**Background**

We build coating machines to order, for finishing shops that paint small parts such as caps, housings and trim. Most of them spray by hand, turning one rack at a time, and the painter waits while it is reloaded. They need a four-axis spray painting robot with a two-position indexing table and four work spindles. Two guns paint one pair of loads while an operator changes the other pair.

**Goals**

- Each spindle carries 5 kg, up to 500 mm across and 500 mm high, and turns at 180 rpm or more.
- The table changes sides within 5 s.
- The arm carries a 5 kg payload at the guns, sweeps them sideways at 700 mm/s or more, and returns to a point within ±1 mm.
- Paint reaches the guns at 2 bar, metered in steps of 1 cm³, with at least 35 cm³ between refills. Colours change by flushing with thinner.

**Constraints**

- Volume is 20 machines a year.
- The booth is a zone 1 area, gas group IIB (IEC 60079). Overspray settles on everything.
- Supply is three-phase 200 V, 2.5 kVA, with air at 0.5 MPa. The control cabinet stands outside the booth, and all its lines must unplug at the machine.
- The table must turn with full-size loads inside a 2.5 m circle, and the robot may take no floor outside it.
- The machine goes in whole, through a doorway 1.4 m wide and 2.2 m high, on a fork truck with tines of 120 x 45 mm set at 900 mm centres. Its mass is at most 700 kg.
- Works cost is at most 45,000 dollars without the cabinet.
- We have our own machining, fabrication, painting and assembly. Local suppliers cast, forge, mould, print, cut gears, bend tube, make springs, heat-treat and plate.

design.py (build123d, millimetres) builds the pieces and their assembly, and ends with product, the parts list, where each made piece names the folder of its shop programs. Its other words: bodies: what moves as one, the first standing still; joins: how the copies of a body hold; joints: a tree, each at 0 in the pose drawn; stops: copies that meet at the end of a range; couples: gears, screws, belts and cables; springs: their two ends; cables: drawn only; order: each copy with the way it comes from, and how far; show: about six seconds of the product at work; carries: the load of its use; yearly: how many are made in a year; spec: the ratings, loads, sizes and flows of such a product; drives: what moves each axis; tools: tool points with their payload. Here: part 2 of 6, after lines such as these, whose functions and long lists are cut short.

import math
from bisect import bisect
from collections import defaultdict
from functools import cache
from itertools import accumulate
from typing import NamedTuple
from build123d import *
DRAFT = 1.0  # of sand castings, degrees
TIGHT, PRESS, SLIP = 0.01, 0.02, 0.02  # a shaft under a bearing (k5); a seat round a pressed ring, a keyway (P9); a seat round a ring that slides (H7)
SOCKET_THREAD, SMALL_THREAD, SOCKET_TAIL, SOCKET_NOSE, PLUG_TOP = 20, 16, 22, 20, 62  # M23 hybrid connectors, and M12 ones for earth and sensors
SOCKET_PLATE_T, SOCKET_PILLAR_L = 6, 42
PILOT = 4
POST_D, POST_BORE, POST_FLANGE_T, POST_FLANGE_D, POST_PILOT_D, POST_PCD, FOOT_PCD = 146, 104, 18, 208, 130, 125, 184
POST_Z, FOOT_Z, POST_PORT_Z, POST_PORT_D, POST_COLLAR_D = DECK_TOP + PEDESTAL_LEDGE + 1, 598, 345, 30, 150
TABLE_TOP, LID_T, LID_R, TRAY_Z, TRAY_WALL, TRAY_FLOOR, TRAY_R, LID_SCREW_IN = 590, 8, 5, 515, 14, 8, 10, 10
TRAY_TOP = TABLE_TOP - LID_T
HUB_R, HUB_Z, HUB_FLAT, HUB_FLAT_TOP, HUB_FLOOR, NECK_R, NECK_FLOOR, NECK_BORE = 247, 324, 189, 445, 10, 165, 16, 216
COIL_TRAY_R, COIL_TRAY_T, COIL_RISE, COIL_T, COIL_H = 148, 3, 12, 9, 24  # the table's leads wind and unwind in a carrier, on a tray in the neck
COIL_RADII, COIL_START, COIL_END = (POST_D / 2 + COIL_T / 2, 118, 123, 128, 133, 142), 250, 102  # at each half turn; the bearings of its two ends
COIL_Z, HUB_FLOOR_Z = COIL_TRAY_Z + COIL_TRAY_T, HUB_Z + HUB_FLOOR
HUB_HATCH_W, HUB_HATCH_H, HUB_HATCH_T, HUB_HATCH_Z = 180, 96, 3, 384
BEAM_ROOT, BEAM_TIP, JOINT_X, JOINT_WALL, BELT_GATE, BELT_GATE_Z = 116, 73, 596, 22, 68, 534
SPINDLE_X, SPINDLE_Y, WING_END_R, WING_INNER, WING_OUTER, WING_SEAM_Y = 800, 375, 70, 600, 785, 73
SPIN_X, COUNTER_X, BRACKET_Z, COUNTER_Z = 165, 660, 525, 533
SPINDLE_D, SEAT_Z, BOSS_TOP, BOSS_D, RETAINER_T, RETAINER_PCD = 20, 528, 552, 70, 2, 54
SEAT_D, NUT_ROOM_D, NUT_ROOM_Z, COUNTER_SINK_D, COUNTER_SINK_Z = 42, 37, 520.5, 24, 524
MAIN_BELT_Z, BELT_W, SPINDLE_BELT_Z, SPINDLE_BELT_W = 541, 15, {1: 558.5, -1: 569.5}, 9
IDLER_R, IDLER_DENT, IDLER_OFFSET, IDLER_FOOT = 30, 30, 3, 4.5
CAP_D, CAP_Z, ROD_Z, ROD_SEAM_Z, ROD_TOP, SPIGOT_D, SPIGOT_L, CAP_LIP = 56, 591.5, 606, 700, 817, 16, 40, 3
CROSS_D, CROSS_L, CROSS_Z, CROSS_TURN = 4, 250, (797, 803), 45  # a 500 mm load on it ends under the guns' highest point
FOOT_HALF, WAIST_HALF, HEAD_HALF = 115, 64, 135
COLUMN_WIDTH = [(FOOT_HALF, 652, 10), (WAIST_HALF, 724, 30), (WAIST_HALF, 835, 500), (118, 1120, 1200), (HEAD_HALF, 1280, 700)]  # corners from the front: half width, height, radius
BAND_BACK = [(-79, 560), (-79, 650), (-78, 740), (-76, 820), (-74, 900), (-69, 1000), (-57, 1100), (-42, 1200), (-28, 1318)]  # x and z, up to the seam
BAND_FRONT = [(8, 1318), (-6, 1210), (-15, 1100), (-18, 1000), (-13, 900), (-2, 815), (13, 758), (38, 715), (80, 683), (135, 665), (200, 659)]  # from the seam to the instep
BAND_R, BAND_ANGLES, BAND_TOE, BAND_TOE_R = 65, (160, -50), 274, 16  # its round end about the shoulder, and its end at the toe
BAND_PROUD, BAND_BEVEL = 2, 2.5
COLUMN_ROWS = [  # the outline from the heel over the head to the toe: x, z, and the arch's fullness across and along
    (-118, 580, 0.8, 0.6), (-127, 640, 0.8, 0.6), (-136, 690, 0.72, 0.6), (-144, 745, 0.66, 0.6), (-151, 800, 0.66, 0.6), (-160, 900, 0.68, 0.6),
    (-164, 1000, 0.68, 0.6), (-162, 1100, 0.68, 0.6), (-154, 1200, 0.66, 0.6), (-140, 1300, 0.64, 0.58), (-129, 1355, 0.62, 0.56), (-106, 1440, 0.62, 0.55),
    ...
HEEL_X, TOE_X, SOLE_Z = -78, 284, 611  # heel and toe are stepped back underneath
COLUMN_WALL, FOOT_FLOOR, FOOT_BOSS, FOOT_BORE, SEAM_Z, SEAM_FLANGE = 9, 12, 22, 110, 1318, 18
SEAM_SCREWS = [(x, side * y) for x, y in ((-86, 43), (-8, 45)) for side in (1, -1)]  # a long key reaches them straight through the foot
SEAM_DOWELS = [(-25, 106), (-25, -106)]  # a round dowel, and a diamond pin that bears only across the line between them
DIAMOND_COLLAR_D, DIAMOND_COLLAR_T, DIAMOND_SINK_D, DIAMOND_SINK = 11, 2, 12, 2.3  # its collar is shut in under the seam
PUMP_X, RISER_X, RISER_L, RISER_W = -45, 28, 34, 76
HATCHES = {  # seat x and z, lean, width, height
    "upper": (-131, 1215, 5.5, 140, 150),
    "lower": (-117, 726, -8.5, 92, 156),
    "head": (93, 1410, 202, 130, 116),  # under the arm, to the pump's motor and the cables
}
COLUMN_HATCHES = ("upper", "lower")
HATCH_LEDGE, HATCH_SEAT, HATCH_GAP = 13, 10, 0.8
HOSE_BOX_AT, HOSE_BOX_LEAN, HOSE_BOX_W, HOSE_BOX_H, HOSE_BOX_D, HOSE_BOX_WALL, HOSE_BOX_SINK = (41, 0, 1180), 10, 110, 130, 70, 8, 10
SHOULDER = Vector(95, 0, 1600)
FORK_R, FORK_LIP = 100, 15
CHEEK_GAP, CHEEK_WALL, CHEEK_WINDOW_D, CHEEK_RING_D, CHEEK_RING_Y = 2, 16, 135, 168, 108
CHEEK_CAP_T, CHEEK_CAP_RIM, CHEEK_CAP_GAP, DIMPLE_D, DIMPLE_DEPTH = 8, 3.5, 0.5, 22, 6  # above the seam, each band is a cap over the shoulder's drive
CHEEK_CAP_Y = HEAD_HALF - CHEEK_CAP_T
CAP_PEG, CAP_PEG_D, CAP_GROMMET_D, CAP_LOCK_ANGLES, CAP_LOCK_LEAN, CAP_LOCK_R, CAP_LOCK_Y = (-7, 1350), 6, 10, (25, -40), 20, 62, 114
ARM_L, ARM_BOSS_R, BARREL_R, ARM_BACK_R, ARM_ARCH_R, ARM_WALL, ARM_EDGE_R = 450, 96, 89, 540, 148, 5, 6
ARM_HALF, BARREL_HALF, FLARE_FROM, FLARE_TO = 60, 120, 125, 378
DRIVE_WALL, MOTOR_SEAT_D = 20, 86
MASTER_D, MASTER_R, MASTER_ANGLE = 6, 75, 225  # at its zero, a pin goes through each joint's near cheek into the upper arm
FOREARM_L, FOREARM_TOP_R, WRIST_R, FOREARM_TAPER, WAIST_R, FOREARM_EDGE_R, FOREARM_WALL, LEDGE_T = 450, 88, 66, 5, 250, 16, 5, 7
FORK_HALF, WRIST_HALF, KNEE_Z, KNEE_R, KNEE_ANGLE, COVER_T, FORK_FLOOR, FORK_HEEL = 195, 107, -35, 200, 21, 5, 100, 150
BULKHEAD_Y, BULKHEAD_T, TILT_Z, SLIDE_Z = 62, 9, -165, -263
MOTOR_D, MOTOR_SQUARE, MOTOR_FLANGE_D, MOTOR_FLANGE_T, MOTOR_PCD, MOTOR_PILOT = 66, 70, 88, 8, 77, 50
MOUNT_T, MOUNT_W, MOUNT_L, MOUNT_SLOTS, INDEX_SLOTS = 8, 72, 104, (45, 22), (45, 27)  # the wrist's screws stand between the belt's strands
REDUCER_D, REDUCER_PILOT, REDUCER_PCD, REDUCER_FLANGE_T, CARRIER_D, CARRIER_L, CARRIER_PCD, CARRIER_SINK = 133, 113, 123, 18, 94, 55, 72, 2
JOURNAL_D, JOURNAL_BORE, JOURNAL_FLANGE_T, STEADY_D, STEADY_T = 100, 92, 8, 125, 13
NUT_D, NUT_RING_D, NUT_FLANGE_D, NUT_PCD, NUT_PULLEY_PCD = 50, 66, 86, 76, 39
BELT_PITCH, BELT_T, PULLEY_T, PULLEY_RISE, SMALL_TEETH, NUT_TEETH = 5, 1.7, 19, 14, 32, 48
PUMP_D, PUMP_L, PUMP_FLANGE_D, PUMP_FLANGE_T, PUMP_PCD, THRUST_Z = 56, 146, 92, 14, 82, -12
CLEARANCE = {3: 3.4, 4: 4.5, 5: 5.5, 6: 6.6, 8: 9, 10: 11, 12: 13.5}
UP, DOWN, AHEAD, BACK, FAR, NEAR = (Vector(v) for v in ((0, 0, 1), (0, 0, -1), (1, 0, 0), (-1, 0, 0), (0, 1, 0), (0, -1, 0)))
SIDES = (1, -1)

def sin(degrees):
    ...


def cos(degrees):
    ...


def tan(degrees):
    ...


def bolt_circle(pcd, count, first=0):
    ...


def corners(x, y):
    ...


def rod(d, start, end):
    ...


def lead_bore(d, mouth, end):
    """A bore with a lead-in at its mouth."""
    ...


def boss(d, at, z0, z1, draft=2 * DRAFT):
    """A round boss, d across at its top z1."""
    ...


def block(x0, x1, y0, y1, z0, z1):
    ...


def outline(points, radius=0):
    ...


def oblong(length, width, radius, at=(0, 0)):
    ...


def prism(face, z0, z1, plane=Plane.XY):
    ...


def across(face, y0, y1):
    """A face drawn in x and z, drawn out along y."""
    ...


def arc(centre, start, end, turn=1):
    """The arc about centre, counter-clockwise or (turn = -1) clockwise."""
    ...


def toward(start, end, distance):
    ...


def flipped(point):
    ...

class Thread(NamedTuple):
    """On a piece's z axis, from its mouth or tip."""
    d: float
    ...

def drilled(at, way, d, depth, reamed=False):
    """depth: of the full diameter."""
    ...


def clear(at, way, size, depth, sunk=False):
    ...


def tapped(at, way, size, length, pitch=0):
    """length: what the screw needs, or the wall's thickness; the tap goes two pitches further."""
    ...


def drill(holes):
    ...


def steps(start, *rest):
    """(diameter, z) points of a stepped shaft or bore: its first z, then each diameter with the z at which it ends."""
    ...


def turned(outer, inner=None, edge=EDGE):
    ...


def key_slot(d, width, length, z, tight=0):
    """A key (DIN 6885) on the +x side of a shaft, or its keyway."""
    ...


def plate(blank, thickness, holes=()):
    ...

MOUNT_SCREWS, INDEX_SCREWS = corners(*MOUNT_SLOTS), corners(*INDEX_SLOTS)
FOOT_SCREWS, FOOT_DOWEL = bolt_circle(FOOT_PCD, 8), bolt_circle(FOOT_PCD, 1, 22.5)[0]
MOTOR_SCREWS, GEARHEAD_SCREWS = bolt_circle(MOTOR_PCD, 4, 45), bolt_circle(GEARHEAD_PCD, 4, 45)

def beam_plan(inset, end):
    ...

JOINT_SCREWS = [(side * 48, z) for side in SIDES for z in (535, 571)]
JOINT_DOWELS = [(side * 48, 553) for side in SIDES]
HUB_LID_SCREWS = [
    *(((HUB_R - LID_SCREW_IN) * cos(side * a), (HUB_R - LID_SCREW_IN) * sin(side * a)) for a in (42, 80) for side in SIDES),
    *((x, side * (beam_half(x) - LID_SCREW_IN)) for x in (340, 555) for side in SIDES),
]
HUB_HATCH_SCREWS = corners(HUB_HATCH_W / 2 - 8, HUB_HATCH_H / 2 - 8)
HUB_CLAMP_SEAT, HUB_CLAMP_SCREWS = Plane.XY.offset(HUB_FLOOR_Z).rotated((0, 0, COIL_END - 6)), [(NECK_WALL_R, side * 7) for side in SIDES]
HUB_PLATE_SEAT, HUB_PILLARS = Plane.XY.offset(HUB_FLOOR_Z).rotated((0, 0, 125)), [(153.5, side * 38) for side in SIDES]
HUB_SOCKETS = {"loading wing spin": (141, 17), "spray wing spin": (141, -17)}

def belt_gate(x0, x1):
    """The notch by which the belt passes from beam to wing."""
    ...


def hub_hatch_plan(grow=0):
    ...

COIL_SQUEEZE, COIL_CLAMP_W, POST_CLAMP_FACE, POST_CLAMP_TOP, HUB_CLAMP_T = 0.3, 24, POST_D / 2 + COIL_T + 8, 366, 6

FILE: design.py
def make_hub_clamp():
    r, jaw, top, foot, crotch = COIL_RADII[-1], (COIL_T - COIL_SQUEEZE) / 2, HUB_CLAMP_T, COIL_Z + 1 - HUB_FLOOR_Z, COIL_Z + COIL_H + 0.5 - HUB_FLOOR_Z
    with BuildPart() as clamp:
        with BuildSketch(Plane.XZ):
            Polygon((r - jaw - 3, top), (r - jaw - 3, foot), (r - jaw - 1, foot), (r - jaw, foot + 3), (r - jaw, crotch), (r + jaw, crotch), (r + jaw, foot + 3),
                    (r + jaw + 1, foot), (r + jaw + 3, foot), (r + jaw + 3, 0), (NECK_R, 0), (NECK_R, top), align=None)
        revolve(axis=Axis.Z)
        add(block(0, HUB_R, -COIL_CLAMP_W / 2, COIL_CLAMP_W / 2, foot, top), mode=Mode.INTERSECT)
        drill([clear((*p, top), DOWN, 4, top) for p in HUB_CLAMP_SCREWS])
    return clamp.part


def socket_holes(sockets, pillars):
    return [*(tapped((*p, SOCKET_PLATE_T), DOWN, SOCKET_THREAD, SOCKET_PLATE_T, 1.5) for p in sockets.values()), *(clear((*p, SOCKET_PLATE_T), DOWN, 5, SOCKET_PLATE_T) for p in pillars)]


# The spin motors plug in behind the far hatch
HUB_PLATE_HOLES = socket_holes(HUB_SOCKETS, HUB_PILLARS)


def hub_plate_blank():
    return oblong(38, 90, 6, (144, 0))


def make_hub_plate():
    return plate(hub_plate_blank(), SOCKET_PLATE_T, HUB_PLATE_HOLES)


HUB_HATCH_HOLES = [clear((*p, HUB_HATCH_T), DOWN, 3, HUB_HATCH_T, sunk=True) for p in HUB_HATCH_SCREWS]


def make_hub_hatch():
    return plate(hub_hatch_plan(), HUB_HATCH_T, HUB_HATCH_HOLES)


def hub_lid_plan():
    """It reaches over the joint to the wing's lid; the lids are bedded in sealant, which fills their seams."""
    with BuildSketch() as plan:
        add(beam_plan(0, JOINT_X + JOINT_WALL))
        add(wing_plan(-0.3), mode=Mode.SUBTRACT)
        Circle(HUB_R)
        fillet([v for v in plan.vertices() if abs(math.hypot(v.X, v.Y) - HUB_R) < 0.1 and abs(v.Y) > 1], 12)
        Circle(POST_FLANGE_D / 2 + 2, mode=Mode.SUBTRACT)
        split(bisect_by=Plane.YZ.offset(0.3))
    return plan.sketch


HUB_LID_HOLES = [clear((*p, LID_T), DOWN, 4, LID_T, sunk=True) for p in HUB_LID_SCREWS]


def hub_lid_rim(edges):
    """The edges that are rounded: all but the joints and the post's hole."""
    return [e for e in edges if 1 < e.center().X < JOINT_X - 1 and math.hypot(e.center().X, e.center().Y) > POST_FLANGE_D]


def make_hub_lid():
    with BuildPart() as lid:
        extrude(hub_lid_plan(), LID_T, dir=UP)
        fillet(hub_lid_rim(lid.faces().sort_by(Axis.Z)[-1].edges()), LID_R)
        drill(HUB_LID_HOLES)
    return lid.part


def wing_radius(middle, reach):
    """Of the arc through the wing's middle that touches its round ends; reach is the end's radius, with its side."""
    rise = middle - SPINDLE_X
    return (rise**2 + SPINDLE_Y**2 - reach**2) / (2 * (reach - rise))


WING_CENTRES = [Vector(middle + wing_radius(middle, reach), 0) for middle, reach in ((WING_OUTER, WING_END_R), (WING_INNER, -WING_END_R))]


def wing_plan(inset=0):
    end, (hollow, crown) = Vector(SPINDLE_X, SPINDLE_Y), WING_CENTRES
    outer, inner = toward(end, hollow, WING_END_R - inset), toward(end, crown, inset - WING_END_R)
    return Face(Wire([arc(hollow, flipped(outer), outer, -1), arc(end, outer, inner), arc(crown, inner, flipped(inner)), arc(flipped(end), flipped(inner), flipped(outer))]))


def wing_rim(centre, middle, inset, y):
    r = centre.X - middle + inset
    return (centre.X - math.sqrt(r * r - y * y), y)


WING_LID_SCREWS = [
    *(wing_rim(WING_CENTRES[0], WING_OUTER, LID_SCREW_IN, side * y) for y in (100, 270) for side in SIDES),
    *(wing_rim(WING_CENTRES[1], WING_INNER, -LID_SCREW_IN, side * y) for y in (110, 290) for side in SIDES),
    *((SPINDLE_X, side * (SPINDLE_Y + WING_END_R - LID_SCREW_IN)) for side in SIDES),
]
SPINDLES = {side: (SPINDLE_X, side * SPINDLE_Y) for side in SIDES}
RETAINER_SCREWS = bolt_circle(RETAINER_PCD, 3)


def pulley_r(teeth):
    return round(teeth * BELT_PITCH / math.pi / 2 - 0.57, 2)


SPINDLE_SPAN = math.hypot(SPINDLE_X - COUNTER_X, SPINDLE_Y)
IDLER_AT = Vector(SPINDLE_SPAN / 2, pulley_r(SMALL_TEETH) + BELT_T + IDLER_R - IDLER_DENT)  # it presses the belt's back in, half-way along


def belt_run(side):
    """The frame under a spindle belt: on the countershaft, with x toward the spindle."""
    return Plane((COUNTER_X, 0, SPINDLE_BELT_Z[side]), x_dir=(SPINDLE_X - COUNTER_X, side * SPINDLE_Y, 0), z_dir=UP)


IDLERS = {side: tuple(belt_run(side).from_local_coords((IDLER_AT.X + IDLER_OFFSET, side * IDLER_AT.Y, -IDLER_FOOT))) for side in SIDES}
WING_TOP_HOLES = [
    *(tapped((*p, TRAY_TOP), DOWN, 4, 8) for p in WING_LID_SCREWS),
    *(tapped((x + u, y + v, BOSS_TOP), DOWN, 4, 8) for x, y in SPINDLES.values() for u, v in RETAINER_SCREWS),
    *(tapped(p, DOWN, 5, 12) for p in IDLERS.values()),
    clear((COUNTER_X, 0, COUNTER_Z), DOWN, 8, COUNTER_Z - TRAY_Z),
]
WING_DRAINS = [(x, side * y) for x, y in ((740, 60), (775, 310)) for side in SIDES]  # drains, by which it is also screwed down for machining
WING_DRAIN_HOLES = [clear((*p, TRAY_Z), UP, 6, TRAY_FLOOR) for p in WING_DRAINS]
WING_SIDE_HOLES = [
    *(tapped((JOINT_X, y, z), AHEAD, 8, JOINT_WALL + 2) for y, z in JOINT_SCREWS),
    *(drilled((JOINT_X, y, z), AHEAD, 6, 13, reamed=True) for y, z in JOINT_DOWELS),
]


def tapered(low, high, z0, z1):
    return Solid.make_loft([low.outer_wire().moved(Pos(0, 0, z0)), high.outer_wire().moved(Pos(0, 0, z1))], True)


TRAY_PARTING = TRAY_TOP + 3
TRAY_LEAN = (TRAY_PARTING - TRAY_Z) * tan(DRAFT)


def wing_room(stock=0):
    top, floor, back = TRAY_PARTING, TRAY_Z + TRAY_FLOOR, JOINT_X + JOINT_WALL
    with BuildPart() as room:
        add(tapered(wing_plan(TRAY_WALL + 1.5 * TRAY_LEAN), wing_plan(TRAY_WALL), floor, top))
        add(across(outline([(0, floor - 1), (back + 2, floor - 1), (back, top + 2), (0, top + 2)]), -SPINDLE_Y, SPINDLE_Y), mode=Mode.SUBTRACT)
        add([boss(BOSS_D, p, floor, BOSS_TOP + stock) for p in SPINDLES.values()], mode=Mode.SUBTRACT)
        add([boss(22, (x, y), floor, z + stock) for x, y, z in IDLERS.values()], mode=Mode.SUBTRACT)
        add(boss(36, (COUNTER_X, 0), floor, COUNTER_Z + stock), mode=Mode.SUBTRACT)
        fillet(room.faces().sort_by(Axis.Z)[0].edges(), 3)
        add(belt_gate(JOINT_X - stock - 1, back + 5))
    return room.part


def wing_body(stock=0):
    top, lean, face, back = TRAY_PARTING, TRAY_LEAN, JOINT_X - stock, JOINT_X + JOINT_WALL
    with BuildPart() as pad:
        foot, slip = BEAM_TIP - lean, lean * bool(stock)
        add(tapered(outline([(face + slip, -foot), (back, -foot), (back, foot), (face + slip, foot)]),
                    outline([(face, -BEAM_TIP), (back, -BEAM_TIP), (back, BEAM_TIP), (face, BEAM_TIP)]), TRAY_Z, top))
        fillet(pad.faces().sort_by(Axis.Z)[0].edges().filter_by(Axis.X), TRAY_R)
    with BuildPart() as wing:
        add(tapered(wing_plan(lean), wing_plan(), TRAY_Z, top))
        fillet(wing.faces().sort_by(Axis.Z)[0].edges(), TRAY_R)
        add(pad.part)
        for side in SIDES:  # the two seams on the outer face
            foot, head = (wing_rim(WING_CENTRES[0], WING_OUTER, inset - 1, side * WING_SEAM_Y) for inset in (lean, 0))
            add(rod(4, (*foot, TRAY_Z), (*head, top + 0.5)), mode=Mode.SUBTRACT)
    return wing.part


def make_wing():
    with BuildPart() as wing:
        add(wing_body())
        add(wing_room(), mode=Mode.SUBTRACT)
        split(bisect_by=Plane.XY.offset(TRAY_TOP), keep=Keep.BOTTOM)
        for p in SPINDLES.values():  # seats for two bearings 7004, and room for the locknut
            add([lead_bore(SEAT_D, (*p, BOSS_TOP), (*p, SEAT_Z)), rod(NUT_ROOM_D, (*p, NUT_ROOM_Z), (*p, SEAT_Z))], mode=Mode.SUBTRACT)
        add(rod(COUNTER_SINK_D, (COUNTER_X, 0, TRAY_Z), (COUNTER_X, 0, COUNTER_SINK_Z)), mode=Mode.SUBTRACT)
        drill(WING_DRAIN_HOLES + WING_TOP_HOLES + WING_SIDE_HOLES)
    return wing.part


WING_LID_HOLES = [*(clear((*p, LID_T), DOWN, 4, LID_T, sunk=True) for p in WING_LID_SCREWS), *(drilled((*p, LID_T), DOWN, 22, LID_T) for p in SPINDLES.values())]
SEAL_D, SEAL_T = 30, 5


def make_wing_lid():
    with BuildPart() as lid:
        extrude(wing_plan(), LID_T, dir=UP)
        fillet(lid.faces().sort_by(Axis.Z)[-1].edges(), LID_R)
        add([lead_bore(SEAL_D, (*p, LID_T), (*p, LID_T - SEAL_T)) for p in SPINDLES.values()], mode=Mode.SUBTRACT)
        drill(WING_LID_HOLES)
    return lid.part


def lathe_piece(shape, holes=()):
    with BuildPart() as piece:
        revolve(turned(*shape), Axis.Z)
        if holes:
            drill(holes)
    return piece.part


# The spindle's shaft has its origin on the lower bearing's seat, its cap and rod at their own lower ends
SHOULDER_Z, ROD_SEAT = BOSS_TOP - SEAT_Z + 5, ROD_Z - SEAT_Z
SPINDLE_KEY = (SPINDLE_D, 6, 18, SHOULDER_Z + 12)
SPINDLE_THREAD = Thread(SPINDLE_D, 1, -6.5, -1.5, male=True)
SPINDLE_SHAFT = (steps(-6.5, (SPINDLE_D, -1.5), (SPINDLE_THREAD.relief, 0.5), (SPINDLE_D + TIGHT, BOSS_TOP - SEAT_Z), (26, SHOULDER_Z), (SPINDLE_D, ROD_SEAT - CAP_LIP),
                       (SPIGOT_D - 0.03, ROD_SEAT + SPIGOT_L)),)
SPINDLE_SHAFT_HOLES = [drilled((SPIGOT_D / 2, 0, ROD_SEAT + SPIGOT_L / 2), BACK, 4, SPIGOT_D)]
SPINDLE_CAP = ([(CAP_D, 0), (CAP_D, 6), (CAP_D - 6, 8), (30, 9), (24, ROD_Z - CAP_Z)],  # its lip lies between shaft and rod
               steps(0, (SPINDLE_D + 0.1, ROD_Z - CAP_Z - CAP_LIP), (SPIGOT_D + 0.1, ROD_Z - CAP_Z)))
SPINDLE_ROD = (steps(0, (SPINDLE_D, ROD_SEAM_Z - ROD_Z), (SPINDLE_D - 1, ROD_SEAM_Z - ROD_Z + 1.2), (SPINDLE_D, ROD_TOP - ROD_Z)),  # the seam is a turned groove
               [*steps(0, (SPIGOT_D, SPIGOT_L + 3)), (0, SPIGOT_L + 3 + 0.3 * SPIGOT_D), (0, ROD_TOP - ROD_Z)])
SPINDLE_ROD_HOLES = [
    drilled((SPINDLE_D / 2, 0, SPIGOT_L / 2), BACK, 4, SPINDLE_D),
    *(drilled(way * (-SPINDLE_D / 2) + (0, 0, z - ROD_Z), way, CROSS_D + 0.1, SPINDLE_D) for way, z in zip((AHEAD, FAR), CROSS_Z)),
]
# The screw clamps both inner rings and the sleeve between them; the upper outer ring stands clear of its shoulder
COUNTER_COLLAR, COUNTER_SLEEVE = 3, 20
COUNTER_UPPER = COUNTER_COLLAR + 9 + COUNTER_SLEEVE
COUNTER_TOP = COUNTER_UPPER + 9
COUNTER_STUD = (steps(0, (20, COUNTER_COLLAR), (15 + TIGHT, COUNTER_TOP - 0.2)),)
COUNTER_STUD_HOLES = [tapped((0, 0, 0), UP, 8, 11), tapped((0, 0, COUNTER_TOP - 0.2), DOWN, 5, 9)]
IDLER_TOP = IDLER_FOOT + SPINDLE_BELT_W + 0.2
IDLER_STUD = (steps(0, (24, 2), (19, IDLER_FOOT), (15 + TIGHT, IDLER_TOP)),)
# Its screw is off centre: a pin turns the stud, which takes up 1.8 of the belt's length
IDLER_STUD_HOLES = [clear((IDLER_OFFSET, 0, IDLER_TOP), DOWN, 5, IDLER_TOP), drilled((-4.5, 0, IDLER_TOP), DOWN, 3, 5)]
IDLER_ROLLER = (steps(-2, (2 * IDLER_R + 6, -0.5), (2 * IDLER_R, SPINDLE_BELT_W + 0.5), (2 * IDLER_R + 6, SPINDLE_BELT_W + 2)),
                steps(-2, (32 - PRESS, 9), (28, SPINDLE_BELT_W + 2)), 0.3)  # bearing 6002


def make_spindle_shaft():
    with BuildPart() as shaft:
        revolve(turned(*SPINDLE_SHAFT), Axis.Z)
        extrude(key_slot(*SPINDLE_KEY, PRESS), SPINDLE_D, mode=Mode.SUBTRACT)
        drill(SPINDLE_SHAFT_HOLES)
    return shaft.part


def make_spindle_cap():
    return lathe_piece(SPINDLE_CAP)


def make_spindle_rod():
    return lathe_piece(SPINDLE_ROD, SPINDLE_ROD_HOLES)


def make_cross_rod():
    return lathe_piece((steps(-CROSS_L / 2, (CROSS_D, CROSS_L / 2)),))


def make_counter_stud():
    return lathe_piece(COUNTER_STUD, COUNTER_STUD_HOLES)


def make_idler_stud():
    return lathe_piece(IDLER_STUD, IDLER_STUD_HOLES)


def make_idler_roller():
    return lathe_piece(IDLER_ROLLER)


def retainer_blank():
    with BuildSketch() as blank:
        Circle(BOSS_D / 2 - 2)
        Circle(18.5, mode=Mode.SUBTRACT)
        with Locations(RETAINER_SCREWS):
            Circle(CLEARANCE[4] / 2, mode=Mode.SUBTRACT)
    return blank.sketch


def make_retainer():
    return plate(retainer_blank(), RETAINER_T)


# ---------------------------------------------------------------- column and head

def even(rows, count):
    """Rows at even steps, on curves that pass through the given ones and never overshoot them."""
    spans = [math.hypot(b[0] - a[0], b[1] - a[1]) for a, b in zip(rows, rows[1:])]
    rates = [[(v - u) / h for u, v in zip(a, b)] for a, b, h in zip(rows, rows[1:], spans)]
    slopes = [rates[0], *([2 * p * q / (p + q) if p * q > 0 else 0 for p, q in zip(a, b)] for a, b in zip(rates, rates[1:])), rates[-1]]
    starts, out = [0, *accumulate(spans)], []
    for i in range(count):
        s = i * starts[-1] / (count - 1)
        k = min(bisect(starts, s), len(spans)) - 1
        t, h = (s - starts[k]) / spans[k], spans[k]
        out.append([(1 + 2 * t) * (1 - t) ** 2 * a + t * (1 - t) ** 2 * h * p + t * t * (3 - 2 * t) * b + t * t * (t - 1) * h * q
                    for a, b, p, q in zip(rows[k], rows[k + 1], slopes[k], slopes[k + 1])])
    return out


@cache
def head_band():
    """The band's edge above the seam, in x and z: its back, its round end and its front."""
    centre = Vector(SHOULDER.X, SHOULDER.Z)
    nape, chin = (Vector(cos(a), sin(a)) for a in BAND_ANGLES)
    return [Edge.make_tangent_arc(centre + nape * BAND_R, UP.cross(nape), BAND_BACK[-1]), arc(centre, centre + chin * BAND_R, centre + nape * BAND_R),
            Edge.make_tangent_arc(centre + chin * BAND_R, DOWN.cross(chin), BAND_FRONT[0])]


@cache
def band_edge():
    back, _, front = head_band()
    (x, top), (_, low) = BAND_FRONT[-1], BAND_BACK[0]
    with BuildLine() as edge:
        add(head_band())
        Spline(*BAND_BACK, tangents=(FAR, -(back % 1)))
        Spline(*BAND_FRONT, tangents=(front % 1, AHEAD))
        FilletPolyline((x, top), (BAND_TOE, top), (BAND_TOE, low), radius=BAND_TOE_R)
        Line((BAND_TOE, low), BAND_BACK[0])
    return Wire(edge.edges())


@cache
def column_width(wall):
    """The outline from the front, in y and z, of the far half."""
    bottom, top = FOOT_Z - 60, SHOULDER.Z + 130
    with BuildSketch() as width:
        Polygon((-30, bottom), (FOOT_HALF, bottom), *((half, z) for half, z, _ in COLUMN_WIDTH), (HEAD_HALF, top), (-30, top), align=None)
        for half, z, radius in COLUMN_WIDTH:
            fillet(width.vertices().sort_by_distance((half, z, 0))[0], radius)
        if wall:
            offset(amount=-wall)
    return width.sketch.face()


def half_width(z, wall):
    return max(v.X for v in column_width(wall).outer_wire().intersect(Axis((0, z, 0), AHEAD)).vertices())


def column_arch(x, z, full, reach, wall):
    """From the parting, with draft, to the nearest point of each band's edge, and up its bevel."""
    def beside(point, lift=0):
        return point + FAR * (half_width(point.Z, wall) + lift)

    nearest = band_edge().closest_points(Vector(x, z))[0]
    edge, tip = Vector(nearest.X, 0, nearest.Y), Vector(x, 0, z)
    out = (tip - edge).normalized()
    tip, edge = tip - out * wall, edge - out * wall * 0.6
    foot = edge + out * BAND_BEVEL
    half, knee = min(half_width(p.Z, wall) for p in (tip, foot)), (tip - foot) * reach
    arch = [tip, tip + (FAR - out * tan(1.5 * DRAFT)) * full * half, beside(foot + knee, -BAND_PROUD - knee.length * tan(6)), beside(foot, -BAND_PROUD)]
    bevel = [arch[-1], beside(edge - out * (9 - wall / 3), 11)]
    near_arch, near_bevel = ([Vector(p.X, -p.Y, p.Z) for p in points] for points in (arch, bevel))
    return Wire([Edge.make_bezier(*arch), *Wire.make_polygon([*bevel, *near_bevel[::-1]], close=False).edges(), Edge.make_bezier(*near_arch)])


@cache
def column_body(head=False, wall=0):
    """The column or its head, running on past the seam; with a wall, the room inside it."""
    rows = even(COLUMN_ROWS, 190)
    crown = max(range(len(rows)), key=lambda k: rows[k][1])
    if head:
        runs = [[row for row in rows if row[1] > SEAM_Z - 60][::2]]
    else:
        runs = [[row for row in run if row[1] < SEAM_Z + 60] for run in (rows[:crown], rows[crown:])]
    low, high = (SEAM_Z - 8, SHOULDER.Z + 120) if head else (FOOT_Z - 8, SEAM_Z + 8)
    with BuildPart() as body:
        add(across(Face(band_edge().offset_2d(-4 - wall / 2)), -200, 200))
        for run in runs:
            add(Solid.make_loft([column_arch(*row, wall) for row in run]))
        side = prism(column_width(wall), -200, 400, Plane.YZ) & block(-200, 400, 0, 200, low, high)
        add(side.fuse(side.mirror(Plane.XZ)), mode=Mode.INTERSECT)
    return body.part


def hatch_seat(which):
    x, z, lean, _, _ = HATCHES[which]
    return Plane((x, 0, z), x_dir=NEAR, z_dir=(-cos(lean), 0, sin(lean)))


def hatch_plan(which, grow=0):
    width, height = HATCHES[which][3:]
    return oblong(width + 2 * grow, height + 2 * grow, 10 + max(grow, 0))


def hatch_screws(which):
    return [(0, side * (HATCHES[which][4] / 2 - 7)) for side in SIDES]


def hatch_holes(which):
    return [tapped(hatch_seat(which).from_local_coords(p), -hatch_seat(which).z_dir, 4, HATCH_SEAT) for p in hatch_screws(which)]


def hatch_ledge(which):
    return prism(hatch_plan(which, COLUMN_WALL), -HATCH_SEAT, 60, hatch_seat(which))


def hatch_opening(which):
    return prism(hatch_plan(which, HATCH_GAP), 0, 60, hatch_seat(which)).fuse(prism(hatch_plan(which, -HATCH_LEDGE), -HATCH_SEAT - 2, 1, hatch_seat(which)))


HOSE_BOX_SEAT = Plane(HOSE_BOX_AT, x_dir=FAR, z_dir=(cos(HOSE_BOX_LEAN), 0, -sin(HOSE_BOX_LEAN)))
HOSE_BOX_SCREWS = corners(HOSE_BOX_W / 2 - 8, HOSE_BOX_H / 2 - 8)
PUMP_SCREWS = bolt_circle(PUMP_PCD, 4)[1:]  # the motor's bushing stands over the fourth place
# Long studs through the seam's four holes hold it down for machining, their nuts sunk under the cut
COLUMN_STUD_SEATS = [drilled((*p, SEAM_Z), DOWN, 15, 4) for p in SEAM_SCREWS]
COLUMN_THROUGH_HOLES = [
    *(clear((*p, SEAM_Z), DOWN, 8, SEAM_FLANGE) for p in SEAM_SCREWS),
    *(drilled((*p, FOOT_Z), UP, 15, FOOT_BOSS) for p in SEAM_SCREWS[:2]),  # the other two stand over the foot's bore
]
COLUMN_FOOT_HOLES = [*(tapped((*p, FOOT_Z), UP, 10, FOOT_BOSS) for p in FOOT_SCREWS), drilled((*FOOT_DOWEL, FOOT_Z), UP, 8, 13, reamed=True)]
COLUMN_TOP_HOLES = [
    *(drilled((*p, SEAM_Z), DOWN, 8, SEAM_FLANGE, reamed=True) for p in SEAM_DOWELS),
    *(tapped((PUMP_X + x, y, SEAM_Z), DOWN, 5, SEAM_FLANGE) for x, y in PUMP_SCREWS),
]
COLUMN_SIDE_HOLES = [
    *(hole for which in COLUMN_HATCHES for hole in hatch_holes(which)),
    *(tapped(HOSE_BOX_SEAT.from_local_coords(p), -HOSE_BOX_SEAT.z_dir, 5, 10) for p in HOSE_BOX_SCREWS),
]


def hose_box_plan(grow=0):
    return oblong(HOSE_BOX_W + 2 * grow, HOSE_BOX_H + 2 * grow, 8)


def hose_window():
    return oblong(HOSE_BOX_W - 44, HOSE_BOX_H - 44, 12)


def riser_plan(grow=0):
    return oblong(RISER_L + 2 * grow, RISER_W + 2 * grow, 12 + grow, (RISER_X, 0))


# A rubber comb in the riser bears the weight of the cables that hang in the column; they are pushed in from the side
LEAD_D, BOND_D = 7, 4
COMB_T, COMB_Z = 8, SEAM_Z - 14

COMB_WAYS = {"slide": (RISER_X - 7, -28), "pump": (RISER_X + 7, -16), "tilt": (RISER_X - 7, 0), "shoulder": (RISER_X + 7, 16), "elbow": (RISER_X - 7, 28),
             "bond": (RISER_X + 7, 29)}


def comb_blank():
    with BuildSketch() as blank:
        add(riser_plan(1))
        for name, (x, y) in COMB_WAYS.items():
            d = BOND_D if name == "bond" else LEAD_D
            with Locations((x, y)):
                Circle(d / 2, mode=Mode.SUBTRACT)
                Rectangle(RISER_L, 0.6 * d, align=(Align.MIN if x > RISER_X else Align.MAX, Align.CENTER), mode=Mode.SUBTRACT)
    return blank.sketch


def make_cable_comb():
    return plate(comb_blank(), COMB_T)


# The pump's and the arm's motors plug in above it, behind the head's hatch
HEAD_SOCKETS = {"slide": (22, -32), "tilt": (22, 0), "elbow": (22, 32), "pump": (50, -16), "shoulder": (50, 16)}
HEAD_PILLARS = [(50, side * 42) for side in SIDES]
HEAD_PLATE_HOLES = socket_holes(HEAD_SOCKETS, HEAD_PILLARS)


def head_plate_blank():
    with BuildSketch() as blank:
        Polygon((7, -48), (56, -48), (66, -28), (66, 28), (56, 48), (7, 48), align=None)
        fillet(blank.vertices(), 5)
    return blank.sketch


def make_head_plate():
    return plate(head_plate_blank(), SOCKET_PLATE_T, HEAD_PLATE_HOLES)


def sole_plan():
    """The foot's underside: the post's round seat behind, and a flat out to the toe."""
    with BuildSketch() as plan:
        Circle(POST_FLANGE_D / 2)
        add(oblong(TOE_X - HEEL_X, 2 * FOOT_HALF + 12, 4, ((TOE_X + HEEL_X) / 2, 0)))
        fillet([v for v in plan.vertices() if abs(v.X - HEEL_X) < 0.01 and abs(v.Y) < POST_FLANGE_D / 2], 12)
    return plan.sketch.face()


@cache
def column_room():
    with BuildPart() as room:
        add(column_body(wall=COLUMN_WALL))
        add(block(-200, 400, -150, 150, FOOT_Z + FOOT_FLOOR, SEAM_Z - SEAM_FLANGE), mode=Mode.INTERSECT)
        add(rod(POST_FLANGE_D, (0, 0, FOOT_Z), (0, 0, FOOT_Z + FOOT_BOSS)), mode=Mode.SUBTRACT)
        add([block(x0, x1, -150, 150, FOOT_Z, FOOT_Z + FOOT_BOSS) for x0, x1 in ((-200, 0), (TOE_X - COLUMN_WALL, 400))], mode=Mode.SUBTRACT)
        for which in COLUMN_HATCHES:
            add(hatch_ledge(which), mode=Mode.SUBTRACT)
        add(prism(hose_box_plan(2), -18, 20, HOSE_BOX_SEAT), mode=Mode.SUBTRACT)
    return room.part


def column_skin(stock=0):
    with BuildPart() as skin:
        add(column_body())
        add(block(-200, 400, -150, 150, FOOT_Z - stock, SEAM_Z + stock), mode=Mode.INTERSECT)
        add(prism(hose_box_plan(), -15, 0, HOSE_BOX_SEAT))
    return skin.part


def column_openings():
    return [*(hatch_opening(which) for which in COLUMN_HATCHES), prism(hose_window(), -22, 1, HOSE_BOX_SEAT)]


def make_column():
    with BuildPart() as column:
        add(column_skin())
        add(column_room(), mode=Mode.SUBTRACT)
        add(column_openings(), mode=Mode.SUBTRACT)
        add(block(-200, 400, -150, 150, FOOT_Z - 1, SOLE_Z) - prism(sole_plan(), FOOT_Z - 2, SOLE_Z + 1), mode=Mode.SUBTRACT)
        add([lead_bore(POST_PILOT_D, (0, 0, FOOT_Z), (0, 0, FOOT_Z + PILOT + 1)), rod(FOOT_BORE, (0, 0, FOOT_Z), (0, 0, FOOT_Z + FOOT_BOSS + 1))], mode=Mode.SUBTRACT)
        add([lead_bore(PUMP_D + 0.5, (PUMP_X, 0, SEAM_Z), (PUMP_X, 0, SEAM_Z - SEAM_FLANGE - 1)), prism(riser_plan(), SEAM_Z - SEAM_FLANGE - 1, SEAM_Z)], mode=Mode.SUBTRACT)
        add(rod(DIAMOND_SINK_D, (*SEAM_DOWELS[1], SEAM_Z - DIAMOND_SINK), (*SEAM_DOWELS[1], SEAM_Z + 1)), mode=Mode.SUBTRACT)
        drill(COLUMN_STUD_SEATS + COLUMN_THROUGH_HOLES + COLUMN_FOOT_HOLES + COLUMN_TOP_HOLES + COLUMN_SIDE_HOLES)
    return column.part


HATCH_SCREW_SEAT = {"upper": 14, "lower": 18, "head": 6}


def column_hatch(which):
    """Hollowed behind within a flat rim, and flush with the column outside."""
    seat, head = hatch_seat(which), HATCH_SCREW_SEAT[which]
    with BuildPart() as hatch:
        add(prism(hatch_plan(which), 0, 60))
        add(seat.to_local_coords(column_body(which not in COLUMN_HATCHES)), mode=Mode.INTERSECT)
        add(prism(hatch_plan(which, -HATCH_LEDGE - 5), 0, 6), mode=Mode.SUBTRACT)
        add([rod(9, (*p, head), (*p, 60)) for p in hatch_screws(which)], mode=Mode.SUBTRACT)
        drill([clear((*p, head), DOWN, 4, head) for p in hatch_screws(which)])
    return hatch.part


def make_upper_hatch():
    return column_hatch("upper")


def make_lower_hatch():
    return column_hatch("lower")


def make_head_hatch():
    return column_hatch("head")


def cheek(centre, half, side):
    """The frame of a fork's cheek: on the flank of the arm that turns in it, with z outward."""
    return Plane(centre + FAR * (side * half), x_dir=AHEAD, z_dir=FAR * side)


def in_frame(plane, holes):
    return [hole._replace(at=plane.from_local_coords(hole.at), way=plane.from_local_coords(hole.way) - plane.origin) for hole in holes]


def master_hole(centre, half, depth):
    return drilled(centre + (MASTER_R * cos(MASTER_ANGLE), -half, MASTER_R * sin(MASTER_ANGLE)), FAR, MASTER_D, depth, reamed=True)


CHEEK_FACE = CHEEK_GAP + CHEEK_WALL
REDUCER_SCREWS, JOURNAL_SCREWS = bolt_circle(REDUCER_PCD, 16, 11.25), bolt_circle(REDUCER_PCD, 8, 22.5)
CHEEK_HOLES = {side: [tapped((*p, CHEEK_FACE), DOWN, 5, CHEEK_WALL) for p in points] for side, points in zip(SIDES, (JOURNAL_SCREWS, REDUCER_SCREWS))}
HEAD_FOOT_HOLES = [*(tapped((*p, SEAM_Z), UP, 8, SEAM_FLANGE) for p in SEAM_SCREWS), *(drilled((*p, SEAM_Z), UP, 8, SEAM_FLANGE, reamed=True) for p in SEAM_DOWELS),
                   *(clear((*p, SEAM_Z), UP, 5, SEAM_FLANGE, sunk=True) for p in HEAD_PILLARS)]


def cap_lock(angle, side):
    """The tip of a set screw that slants in from the cheek's front and draws the cap's spigot home."""
    out = Vector(cos(angle), 0, sin(angle))
    return Plane(SHOULDER + out * CAP_LOCK_R + FAR * (side * CAP_LOCK_Y), z_dir=out * cos(CAP_LOCK_LEAN) + FAR * (side * sin(CAP_LOCK_LEAN)))


def cap_peg(side):
    return Plane((CAP_PEG[0], side * CHEEK_CAP_Y, CAP_PEG[1]), x_dir=AHEAD, z_dir=FAR * -side)


HEAD_SIDE_HOLES = {side: [*in_frame(cheek(SHOULDER, ARM_HALF, side), CHEEK_HOLES[side]), drilled(cap_peg(side).origin, FAR * -side, CAP_GROMMET_D, 16),
                          *(tapped(lock.offset(25).origin, -lock.z_dir, 5, 21) for lock in (cap_lock(angle, side) for angle in CAP_LOCK_ANGLES))] for side in SIDES}
HEAD_SIDE_HOLES[-1].append(master_hole(SHOULDER, CHEEK_CAP_Y, CHEEK_CAP_Y - ARM_HALF - CHEEK_GAP))
# Tooling holes under the caps: two in the cheeks hold it while the caps' recesses are cut
HEAD_CLAMPS = {"cheek": bolt_circle(REDUCER_PCD, 2, 90), "recess": [(-12, -76), (-78, -170)]}  # in x and z from the shoulder
HEAD_CLAMP_HOLES = [clear(SHOULDER + (x, side * y, z), FAR * -side, 6, y - ARM_HALF)
                    for where, y in (("cheek", ARM_HALF + CHEEK_FACE), ("recess", HEAD_HALF)) for x, z in HEAD_CLAMPS[where] for side in SIDES]


def along_y(d, centre, y0, y1):
    return rod(d, centre + FAR * y0, centre + FAR * y1)


def cheek_bore(centre, half, side):
    """Locates the reducer in one cheek, and takes the journal in the other."""
    plane = cheek(centre, half, side)
    return lead_bore(REDUCER_PILOT, plane.offset(CHEEK_FACE).origin, plane.origin)


def head_fork(floor=0, wall=0):
    """The slot in which the upper arm swings; with floor and wall, the metal round it too."""
    centre, r, lip = Vector(SHOULDER.X, SHOULDER.Z), FORK_R + floor, FORK_LIP + floor
    heel, sole = centre + (-math.sqrt(r * r - lip * lip), -lip), centre + (0, -r)
    rest = Wire.make_polygon([sole, sole + (200, -15), centre + (200, 200), centre + (-300, 200), centre + (-300, -lip), heel], close=False)
    half = ARM_HALF + CHEEK_GAP + wall
    return across(Face(Wire([arc(centre, heel, sole), *rest.edges()])), -half, half)


def head_opening():
    """Passes over the pump, its motor and the riser."""
    with BuildSketch() as opening:
        with Locations((PUMP_X, 0)):
            Circle(PUMP_FLANGE_D / 2 + 2)
        add(oblong(RISER_X + RISER_L / 2 + 4 - PUMP_X, RISER_W - 8, 12, ((RISER_X + RISER_L / 2 + 4 + PUMP_X) / 2, 0)))
    return opening.sketch.face()


def head_body(wall=0):
    return column_body(True, wall)


@cache
def head_room(stock=0):
    with BuildPart() as room:
        add(head_body(COLUMN_WALL))
        split(bisect_by=Plane.XY.offset(SEAM_Z + SEAM_FLANGE))
        add(head_fork(COLUMN_WALL, CHEEK_WALL - 1), mode=Mode.SUBTRACT)
        add(hatch_ledge("head"), mode=Mode.SUBTRACT)
        for side in SIDES:
            add(along_y(REDUCER_D + 1, SHOULDER, side * (ARM_HALF + 5), side * (ARM_HALF + CHEEK_FACE + stock)), mode=Mode.SUBTRACT)
            add(along_y(CHEEK_RING_D, SHOULDER, side * CHEEK_RING_Y, side * 150), mode=Mode.SUBTRACT)
            add(cap_seat(side, 6, 5), mode=Mode.SUBTRACT)
    return room.part


def head_skin(stock=0):
    with BuildPart() as skin:
        add(head_body())
        split(bisect_by=Plane.XY.offset(SEAM_Z - stock))
    return skin.part


def cap_plan(gap=0):
    """In x and z: the band with its bevel, open toward the seam."""
    (back, _), (front, _) = BAND_BACK[-1], BAND_FRONT[0]
    with BuildSketch() as plan:
        with BuildLine():
            add(head_band())
            Polyline(BAND_BACK[-1], (back, SEAM_Z - 16), (front, SEAM_Z - 16), BAND_FRONT[0])
        make_face()
        offset(amount=CHEEK_CAP_RIM + gap, kind=Kind.INTERSECTION)
        fillet(plan.vertices().group_by(Axis.Y)[0], 12)
    return plan.sketch.face()


def cap_seat(side, gap=CHEEK_CAP_GAP, floor=0):
    """The cap's recess; with a wider gap and a floor, the metal round it too."""
    return across(cap_plan(gap), *sorted((side * (CHEEK_CAP_Y - floor), side * 150)))


def cheek_window(side):
    return along_y(CHEEK_WINDOW_D, SHOULDER, side * (CHEEK_RING_Y - 1), side * 150)


def make_head():
    with BuildPart() as head:
        add(head_skin())
        add(head_fork(), mode=Mode.SUBTRACT)
        add(head_room(), mode=Mode.SUBTRACT)
        add(hatch_opening("head"), mode=Mode.SUBTRACT)
        add(prism(head_opening(), SEAM_Z, SEAM_Z + SEAM_FLANGE + 1), mode=Mode.SUBTRACT)
        for side in SIDES:
            add([cap_seat(side), cheek_bore(SHOULDER, ARM_HALF, side), cheek_window(side)], mode=Mode.SUBTRACT)
        drill(HEAD_CLAMP_HOLES + HEAD_FOOT_HOLES + HEAD_SIDE_HOLES[1] + HEAD_SIDE_HOLES[-1] + hatch_holes("head"))
    return head.part


@cache
def make_far_shoulder_cap():
    """A spigot holds it in the cheek's window, and a peg in a grommet holds its tail."""
    peg, low, floor = cap_peg(1).origin - SHOULDER, CHEEK_RING_Y - 1, HEAD_HALF - DIMPLE_DEPTH
    with BuildPart() as cap:
        add(across(cap_plan(), CHEEK_CAP_Y, 150).translate(-SHOULDER))
        add(head_skin(-0.3).translate(-SHOULDER), mode=Mode.INTERSECT)
        add(along_y(CHEEK_WINDOW_D - 3, Vector(), low, CHEEK_CAP_Y))
        add(along_y(CHEEK_WINDOW_D - 20, Vector(), low, CHEEK_CAP_Y), mode=Mode.SUBTRACT)
        add(along_y(DIMPLE_D + 8, Vector(), floor - 3, CHEEK_CAP_Y))
        add(along_y(DIMPLE_D, Vector(), floor, 150), mode=Mode.SUBTRACT)
        add([along_y(CAP_PEG_D, peg, -8, 0), Solid.make_cone(CAP_PEG_D / 2, 2, 2, Plane(peg + NEAR * 8, z_dir=NEAR))])
        for lock in (cap_lock(angle, 1) for angle in CAP_LOCK_ANGLES):
            add(rod(5.6, lock.origin - SHOULDER, lock.offset(8).origin - SHOULDER), mode=Mode.SUBTRACT)
    return cap.part


def make_near_shoulder_cap():
    with BuildPart() as cap:
        mirror(make_far_shoulder_cap(), Plane.XZ)
    return cap.part


# The box holds the block that shares paint and air between the guns. Each medium has a level of its own: a gallery across the block,
# plugged at its mouth, with an inlet from behind and a drop from each gun's port. The paint's gallery also leads down to the dump valve
VALVE_WAYS = {  # the ports' x and z, the gallery's y, the inlet's x and its tube
    "trigger air": (9, 34, 26, 18, 6), "fan air": (9, 52, 8, 6, 8), "paint": (27, 25, 35, 0, 6), "atomising air": (27, 43, 17, -12, 8),
}
HOSE_PORTS = [(side * x, z) for side in SIDES for x, z, *_ in VALVE_WAYS.values()]
VALVE_W, VALVE_LOW, VALVE_TOP, VALVE_BACK, VALVE_BORE, GALLERY_D, GALLERY_PLUG_L = 80, -4, HOSE_BOX_H / 2 - HOSE_BOX_WALL - 1, 10, 5, 7, 8
HOSE_BOX_FLOOR = HOSE_BOX_D - HOSE_BOX_WALL
VALVE_SCREWS = [(0, 24), (0, 42)]
DUMP_PORT = Plane((-VALVE_WAYS["paint"][0], VALVE_LOW, VALVE_WAYS["paint"][1]), x_dir=DOWN, z_dir=NEAR)
VALVE_HOLES = [
    *(hole for x, z, y, inlet, _ in VALVE_WAYS.values() for hole in (
        tapped((VALVE_W / 2, y, z), BACK, 8, GALLERY_PLUG_L, 1)._replace(depth=VALVE_W / 2 + x + GALLERY_D * 0.7),
        tapped((inlet, y, VALVE_BACK), UP, 8, 6, 1), drilled((inlet, y, VALVE_BACK), UP, VALVE_BORE, z - VALVE_BACK - 1))),
    *(hole for x, z, y, *_ in VALVE_WAYS.values() for side in SIDES for hole in (
        tapped((side * x, VALVE_TOP, z), NEAR, 8, 6, 1), drilled((side * x, VALVE_TOP, z), NEAR, VALVE_BORE, VALVE_TOP - y - 1))),
    tapped(DUMP_PORT.origin, FAR, 10, 8, 1), drilled(DUMP_PORT.origin, FAR, VALVE_BORE, VALVE_WAYS["paint"][2] - VALVE_LOW - 1),
    *(tapped((*p, HOSE_BOX_FLOOR), DOWN, 4, 8) for p in VALVE_SCREWS),
]
HOSE_BOX_INNER_HOLES = [clear((*p, 0), UP, 5, HOSE_BOX_D - HOSE_BOX_SINK) for p in HOSE_BOX_SCREWS]
HOSE_BOX_OUTER_HOLES = [clear((*p, HOSE_BOX_D), DOWN, 4, HOSE_BOX_WALL, sunk=True) for p in VALVE_SCREWS]
FITTING_HOLES = [drilled((x, HOSE_BOX_H / 2, z), NEAR, 15, HOSE_BOX_WALL) for x, z in HOSE_PORTS]  # the fittings pass through, and seal on the valve block


def hose_box_pocket():
    return oblong(HOSE_BOX_W - 28, HOSE_BOX_H - 2 * HOSE_BOX_WALL, 9)


def make_hose_box():
    with BuildPart() as box:
        extrude(hose_box_plan(), HOSE_BOX_D, dir=UP)
        extrude(hose_box_pocket(), HOSE_BOX_FLOOR, dir=UP, mode=Mode.SUBTRACT)
        add([rod(10, (*p, HOSE_BOX_D - HOSE_BOX_SINK), (*p, HOSE_BOX_D)) for p in HOSE_BOX_SCREWS], mode=Mode.SUBTRACT)
        drill(HOSE_BOX_INNER_HOLES + HOSE_BOX_OUTER_HOLES + FITTING_HOLES)
    return box.part


def valve_block_plan():
    return oblong(VALVE_W, VALVE_TOP - VALVE_LOW, 8, (0, (VALVE_TOP + VALVE_LOW) / 2))


def make_valve_block():
    with BuildPart() as valves:
        add(prism(valve_block_plan(), VALVE_BACK, HOSE_BOX_FLOOR))
        drill(VALVE_HOLES)
    return valves.part


# ---------------------------------------------------------------- upper arm; its origin is on the shoulder's axis

ARM_END = Vector(ARM_L, 0)


def meeting(r0, r1):
    """The point under the arm that lies r0 from the shoulder and r1 from the elbow."""
    x = (ARM_L**2 + r0**2 - r1**2) / (2 * ARM_L)
    return Vector(x, -math.sqrt(r0**2 - x**2))


def arm_profile(inset):
    back, arch = meeting(ARM_BACK_R - ARM_BOSS_R, ARM_BACK_R - BARREL_R), meeting(ARM_ARCH_R + ARM_BOSS_R, ARM_ARCH_R + BARREL_R)
    nape, throat = toward(Vector(), back, inset - ARM_BOSS_R), toward(Vector(), arch, ARM_BOSS_R - inset)
    brow, chin = toward(ARM_END, back, inset - BARREL_R), toward(ARM_END, arch, BARREL_R - inset)
    return Wire([arc(Vector(), nape, throat), arc(arch, throat, chin, -1), arc(ARM_END, chin, brow), arc(back, brow, nape)])


@cache
def arm_body(wall=0):
    reach = BARREL_HALF + 1
    narrow, wide = Vector(FLARE_FROM, ARM_HALF - wall), Vector(FLARE_TO, BARREL_HALF - wall)
    with BuildSketch() as plan:
        with BuildLine():
            middle = (narrow + wide) / 2
            Polyline((-120, 0), (-120, narrow.Y), narrow)
            TangentArc(narrow, middle, tangent=AHEAD)
            TangentArc(wide, middle, tangent=BACK)
            Polyline(wide, (ARM_L + 120, wide.Y), (ARM_L + 120, 0))
            mirror(about=Plane.XZ)
        make_face()
    with BuildPart() as half:
        add(Solid.make_loft([arm_profile(wall + y * tan(1.1 * DRAFT)).moved(Plane.XZ.offset(-y).location) for y in (0, reach)], True))
        extrude(plan.sketch, 200, both=True, mode=Mode.INTERSECT)
        fillet([e for e in half.edges() if e.bounding_box().min.Y > 40 and abs(e.bounding_box().size.X) > 0.01], ARM_EDGE_R - 2 * bool(wall))
        mirror(about=Plane.XZ)
    return half.part


ARM_JOINTS = [(Vector(), ARM_HALF), (ARM_END, BARREL_HALF)]
CARRIER_SCREWS = [p for side in SIDES for p in bolt_circle(CARRIER_PCD, 4, side * 15)]
ARM_BOND = (-MOTOR_SQUARE / 2 - 5, 0)  # behind the motor, in the drive wall
DRIVE_HOLES = [*(tapped((*p, -CARRIER_SINK), DOWN, 8, DRIVE_WALL - CARRIER_SINK) for p in CARRIER_SCREWS),
               tapped((*ARM_BOND, -CARRIER_SINK), DOWN, 4, DRIVE_WALL - CARRIER_SINK),
               *(tapped((*p, -CARRIER_SINK), DOWN, 5, DRIVE_WALL - CARRIER_SINK) for p in MOTOR_SCREWS)]
ARM_HOLES = [hole for centre, half in ARM_JOINTS for hole in (*in_frame(cheek(centre, half, -1), DRIVE_HOLES), master_hole(centre, half, ARM_WALL))]
ARM_CLAMPS = [(centre + (side * 75, 0), half) for centre, half in ARM_JOINTS for side in SIDES]  # tooling holes, behind the forks' cheeks
ARM_CLAMP_HOLES = [clear(at + FAR * (side * half), FAR * -side, 6, STEADY_T + 6) for at, half in ARM_CLAMPS for side in SIDES]


@cache
def arm_room(stock=0):
    with BuildPart() as room:
        add(arm_body(ARM_WALL))
        for centre, half in ARM_JOINTS:
            add([along_y(CARRIER_D + 10, centre, -half, DRIVE_WALL - 2 - half), along_y(MOTOR_SEAT_D, centre, -half, DRIVE_WALL + stock - half)], mode=Mode.SUBTRACT)
            add(along_y(STEADY_D + 18, centre, half - STEADY_T - 5, half), mode=Mode.SUBTRACT)
    return room.part


def make_upper_arm():
    with BuildPart() as arm:
        add(arm_body())
        add(arm_room(), mode=Mode.SUBTRACT)
        for centre, half in ARM_JOINTS:
            add([lead_bore(CARRIER_D, centre + NEAR * half, centre + NEAR * (half - CARRIER_SINK)), along_y(MOTOR_PILOT, centre, -half, DRIVE_WALL + 1 - half)], mode=Mode.SUBTRACT)
            add([lead_bore(STEADY_D - PRESS, centre + FAR * half, centre + FAR * (half - STEADY_T)), along_y(STEADY_D - 7, centre, half - STEADY_T - 6, half)], mode=Mode.SUBTRACT)  # bearing 6820
        drill(ARM_CLAMP_HOLES + ARM_HOLES)
    return arm.part


JOURNAL_TOP = CHEEK_FACE + JOURNAL_FLANGE_T
# The reducer alone locates and carries the joint. The journal is a slip fit in its bearing, and finds its place in the cheek before it is screwed down;
# it is drawn out again to change a lead
JOURNAL = (steps(-STEADY_T, (JOURNAL_D - 0.02, 1), (JOURNAL_D + 6, CHEEK_GAP), (REDUCER_PILOT - 0.6, CHEEK_FACE), (REDUCER_D, JOURNAL_TOP)),
           [(JOURNAL_BORE, -STEADY_T), (JOURNAL_BORE, JOURNAL_TOP - 7), (JOURNAL_BORE + 14, JOURNAL_TOP)])
JOURNAL_HOLES = [clear((*p, JOURNAL_TOP), DOWN, 5, JOURNAL_FLANGE_T) for p in JOURNAL_SCREWS]


def make_journal():
    return lathe_piece(JOURNAL, JOURNAL_HOLES)


# Two rubber rings on the shoulder's motor hold the leads apart and clear of the journal, and turn with the arm
LEAD_RING_T, LEAD_RING_Y, LEAD_RING_R = 8, (52, 74), 38.5
LEAD_ANGLES = {"shoulder": -90, "slide": -112, "tilt": -134, "elbow": -156, "bond": -178}


def lead_ring_blank():
    with BuildSketch() as blank:
        Circle(JOURNAL_BORE / 2 - 1.5)
        Circle(MOTOR_D / 2 - 0.5, mode=Mode.SUBTRACT)
        for name, angle in LEAD_ANGLES.items():
            d = BOND_D if name == "bond" else LEAD_D
            with PolarLocations(LEAD_RING_R, 1, angle):
                Circle(d / 2, mode=Mode.SUBTRACT)
                Rectangle(LEAD_RING_T, 0.6 * d, align=(Align.MAX, Align.CENTER), mode=Mode.SUBTRACT)
    return blank.sketch


def make_lead_ring():
    return plate(lead_ring_blank(), LEAD_RING_T)


# ---------------------------------------------------------------- forearm; its origin is on the elbow's axis

FOREARM_END = Vector(0, 0, -FOREARM_L)
KNEE_RUN, KNEE_RISE = KNEE_R * sin(KNEE_ANGLE), KNEE_R * (1 - cos(KNEE_ANGLE))
SLOPE_L = (FORK_HALF - WRIST_HALF - 2 * KNEE_RISE) / sin(KNEE_ANGLE)
ANKLE_Z = KNEE_Z - 2 * KNEE_RUN - SLOPE_L * cos(KNEE_ANGLE)
BRIDGES = [(-92, -72), (-392, -319)]
LUG_X, LUG_Z = 45, -215
COVER_SCREWS = [(side * x, z) for x, z in ((30, -82), (LUG_X, LUG_Z), (22, -378)) for side in SIDES]
SIDE_HATCH_SCREWS = [(side * 18, -328) for side in SIDES]


def flank(x, z, side=1, depth=0):
    """The frame on the forearm's S-shaped side at x and z, depth under its surface, with z outward."""
    if z > KNEE_Z - KNEE_RUN:
        lean = math.degrees(math.asin(max(KNEE_Z - z, 0) / KNEE_R))
        y = FORK_HALF - KNEE_R * (1 - cos(lean))
    elif z > ANKLE_Z + KNEE_RUN:
        lean, y = KNEE_ANGLE, FORK_HALF - KNEE_RISE - (KNEE_Z - KNEE_RUN - z) * tan(KNEE_ANGLE)
    else:
        lean = math.degrees(math.asin(max(z - ANKLE_Z, 0) / KNEE_R))
        y = WRIST_HALF + KNEE_R * (1 - cos(lean))
    return Plane((x, side * y, z), x_dir=AHEAD, z_dir=(0, side * cos(lean), -sin(lean))).offset(-depth)


@cache
def forearm_width(depth=0):
    """All that lies between the two sides, each taken in by depth."""
    def at(z):
        point = flank(0, z, 1, depth).origin
        return point.Y, point.Z

    top, bottom = FOREARM_TOP_R + 20, -FOREARM_L - WRIST_R - 20
    with BuildSketch(Plane.YZ) as front:
        with BuildLine():
            Polyline((0, top), at(top), at(KNEE_Z))
            ThreePointArc(at(KNEE_Z), at(KNEE_Z - KNEE_RUN / 2), at(KNEE_Z - KNEE_RUN))
            Line(at(KNEE_Z - KNEE_RUN), at(ANKLE_Z + KNEE_RUN))
            ThreePointArc(at(ANKLE_Z + KNEE_RUN), at(ANKLE_Z + KNEE_RUN / 2), at(ANKLE_Z))
            Polyline(at(ANKLE_Z), at(bottom), (0, bottom))
            mirror(about=Plane.YZ)
        make_face()
    with BuildPart() as width:
        extrude(front.sketch, 120, both=True)
    return width.part


def forearm_profile(inset=0):
    normal, wrist = Vector(cos(FOREARM_TAPER), -sin(FOREARM_TAPER)), Vector(0, -FOREARM_L)
    out = FOREARM_TOP_R + WAIST_R - normal.dot(wrist)
    waist = wrist + normal * out + normal.rotate(Axis.Z, 90) * math.sqrt((WAIST_R + WRIST_R) ** 2 - out**2)
    top, hip, cuff = normal * (FOREARM_TOP_R - inset), waist - normal * (WAIST_R + inset), toward(wrist, waist, WRIST_R - inset)
    side = [Edge.make_line(top, hip), arc(waist, hip, cuff)]
    return Face(Wire([arc(Vector(), top, Vector(-top.X, top.Y)), arc(wrist, Vector(-cuff.X, cuff.Y), cuff), *side, *(e.mirror(Plane.YZ) for e in side)]))


@cache
def forearm_body(inset=0, depth=0):
    with BuildPart() as body:
        add(across(forearm_profile(inset), -FORK_HALF - 5, FORK_HALF + 5))
        add(forearm_width(depth), mode=Mode.INTERSECT)
        rims = [e for e in body.edges() if abs(e.center().Y) > 50 and e.bounding_box().size.Z > 1]
        fillet(rims, 4 if inset else FOREARM_EDGE_R)
    return body.part


def forearm_fork(floor=0, wall=0):
    """The slot for the barrel; its floor falls toward the column, so that the elbow can fold."""
    half, low = BARREL_HALF + CHEEK_GAP + wall, FORK_FLOOR + floor
    points = [(130, -low), (130, 130), (-130, 130), (-130, -low - 2 * (FORK_HEEL - FORK_FLOOR) - floor), (-42 + floor / 2, -low)]
    return across(outline(points, 6), -half, half)


def mount_frame(z, side):
    """On the bulkhead's machined face, with z outward and x toward the wrist."""
    return Plane((0, side * BULKHEAD_Y, z), x_dir=DOWN, z_dir=FAR * side)


FOREARM_DRIVES = {1: TILT_Z, -1: SLIDE_Z}
NUT_SCREWS = bolt_circle(NUT_PCD, 4, 45)
FOREARM_LEAD_HOLE, FOREARM_BOND = Vector(53, 0, -140), Vector(45, BULKHEAD_Y - BULKHEAD_T + FOREARM_WALL, -185)
TOOLING_Z = (-82, -355)  # tooling holes through the bridges
TOOLING_HOLES = [clear((0, side * flank(0, z, 1, COVER_T - 1).origin.Y, z), FAR * -side, 6, depth) for z, depth in zip(TOOLING_Z, (66, 52)) for side in SIDES]
FOREARM_HOLES = {side: [
    *in_frame(cheek(Vector(), BARREL_HALF, side), CHEEK_HOLES[side]),
    *in_frame(mount_frame(FOREARM_DRIVES[side], side), [*(tapped(p, DOWN, 5, BULKHEAD_T) for p in MOUNT_SCREWS), tapped((side * MOUNT_SLOTS[0], 0), DOWN, 4, BULKHEAD_T)]),
    *in_frame(mount_frame(-FOREARM_L, side), [tapped(p, DOWN, 4, BULKHEAD_T) for p in NUT_SCREWS]),
    *(tapped(flank(x, z, side, COVER_T).origin, -flank(x, z, side).z_dir, 4, LEDGE_T) for x, z in COVER_SCREWS + SIDE_HATCH_SCREWS),
] for side in SIDES}
FOREARM_HOLES[1].append(tapped(FOREARM_BOND, NEAR, 4, FOREARM_WALL))
FOREARM_HOLES[-1].append(master_hole(Vector(), BARREL_HALF + CHEEK_FACE, CHEEK_WALL))
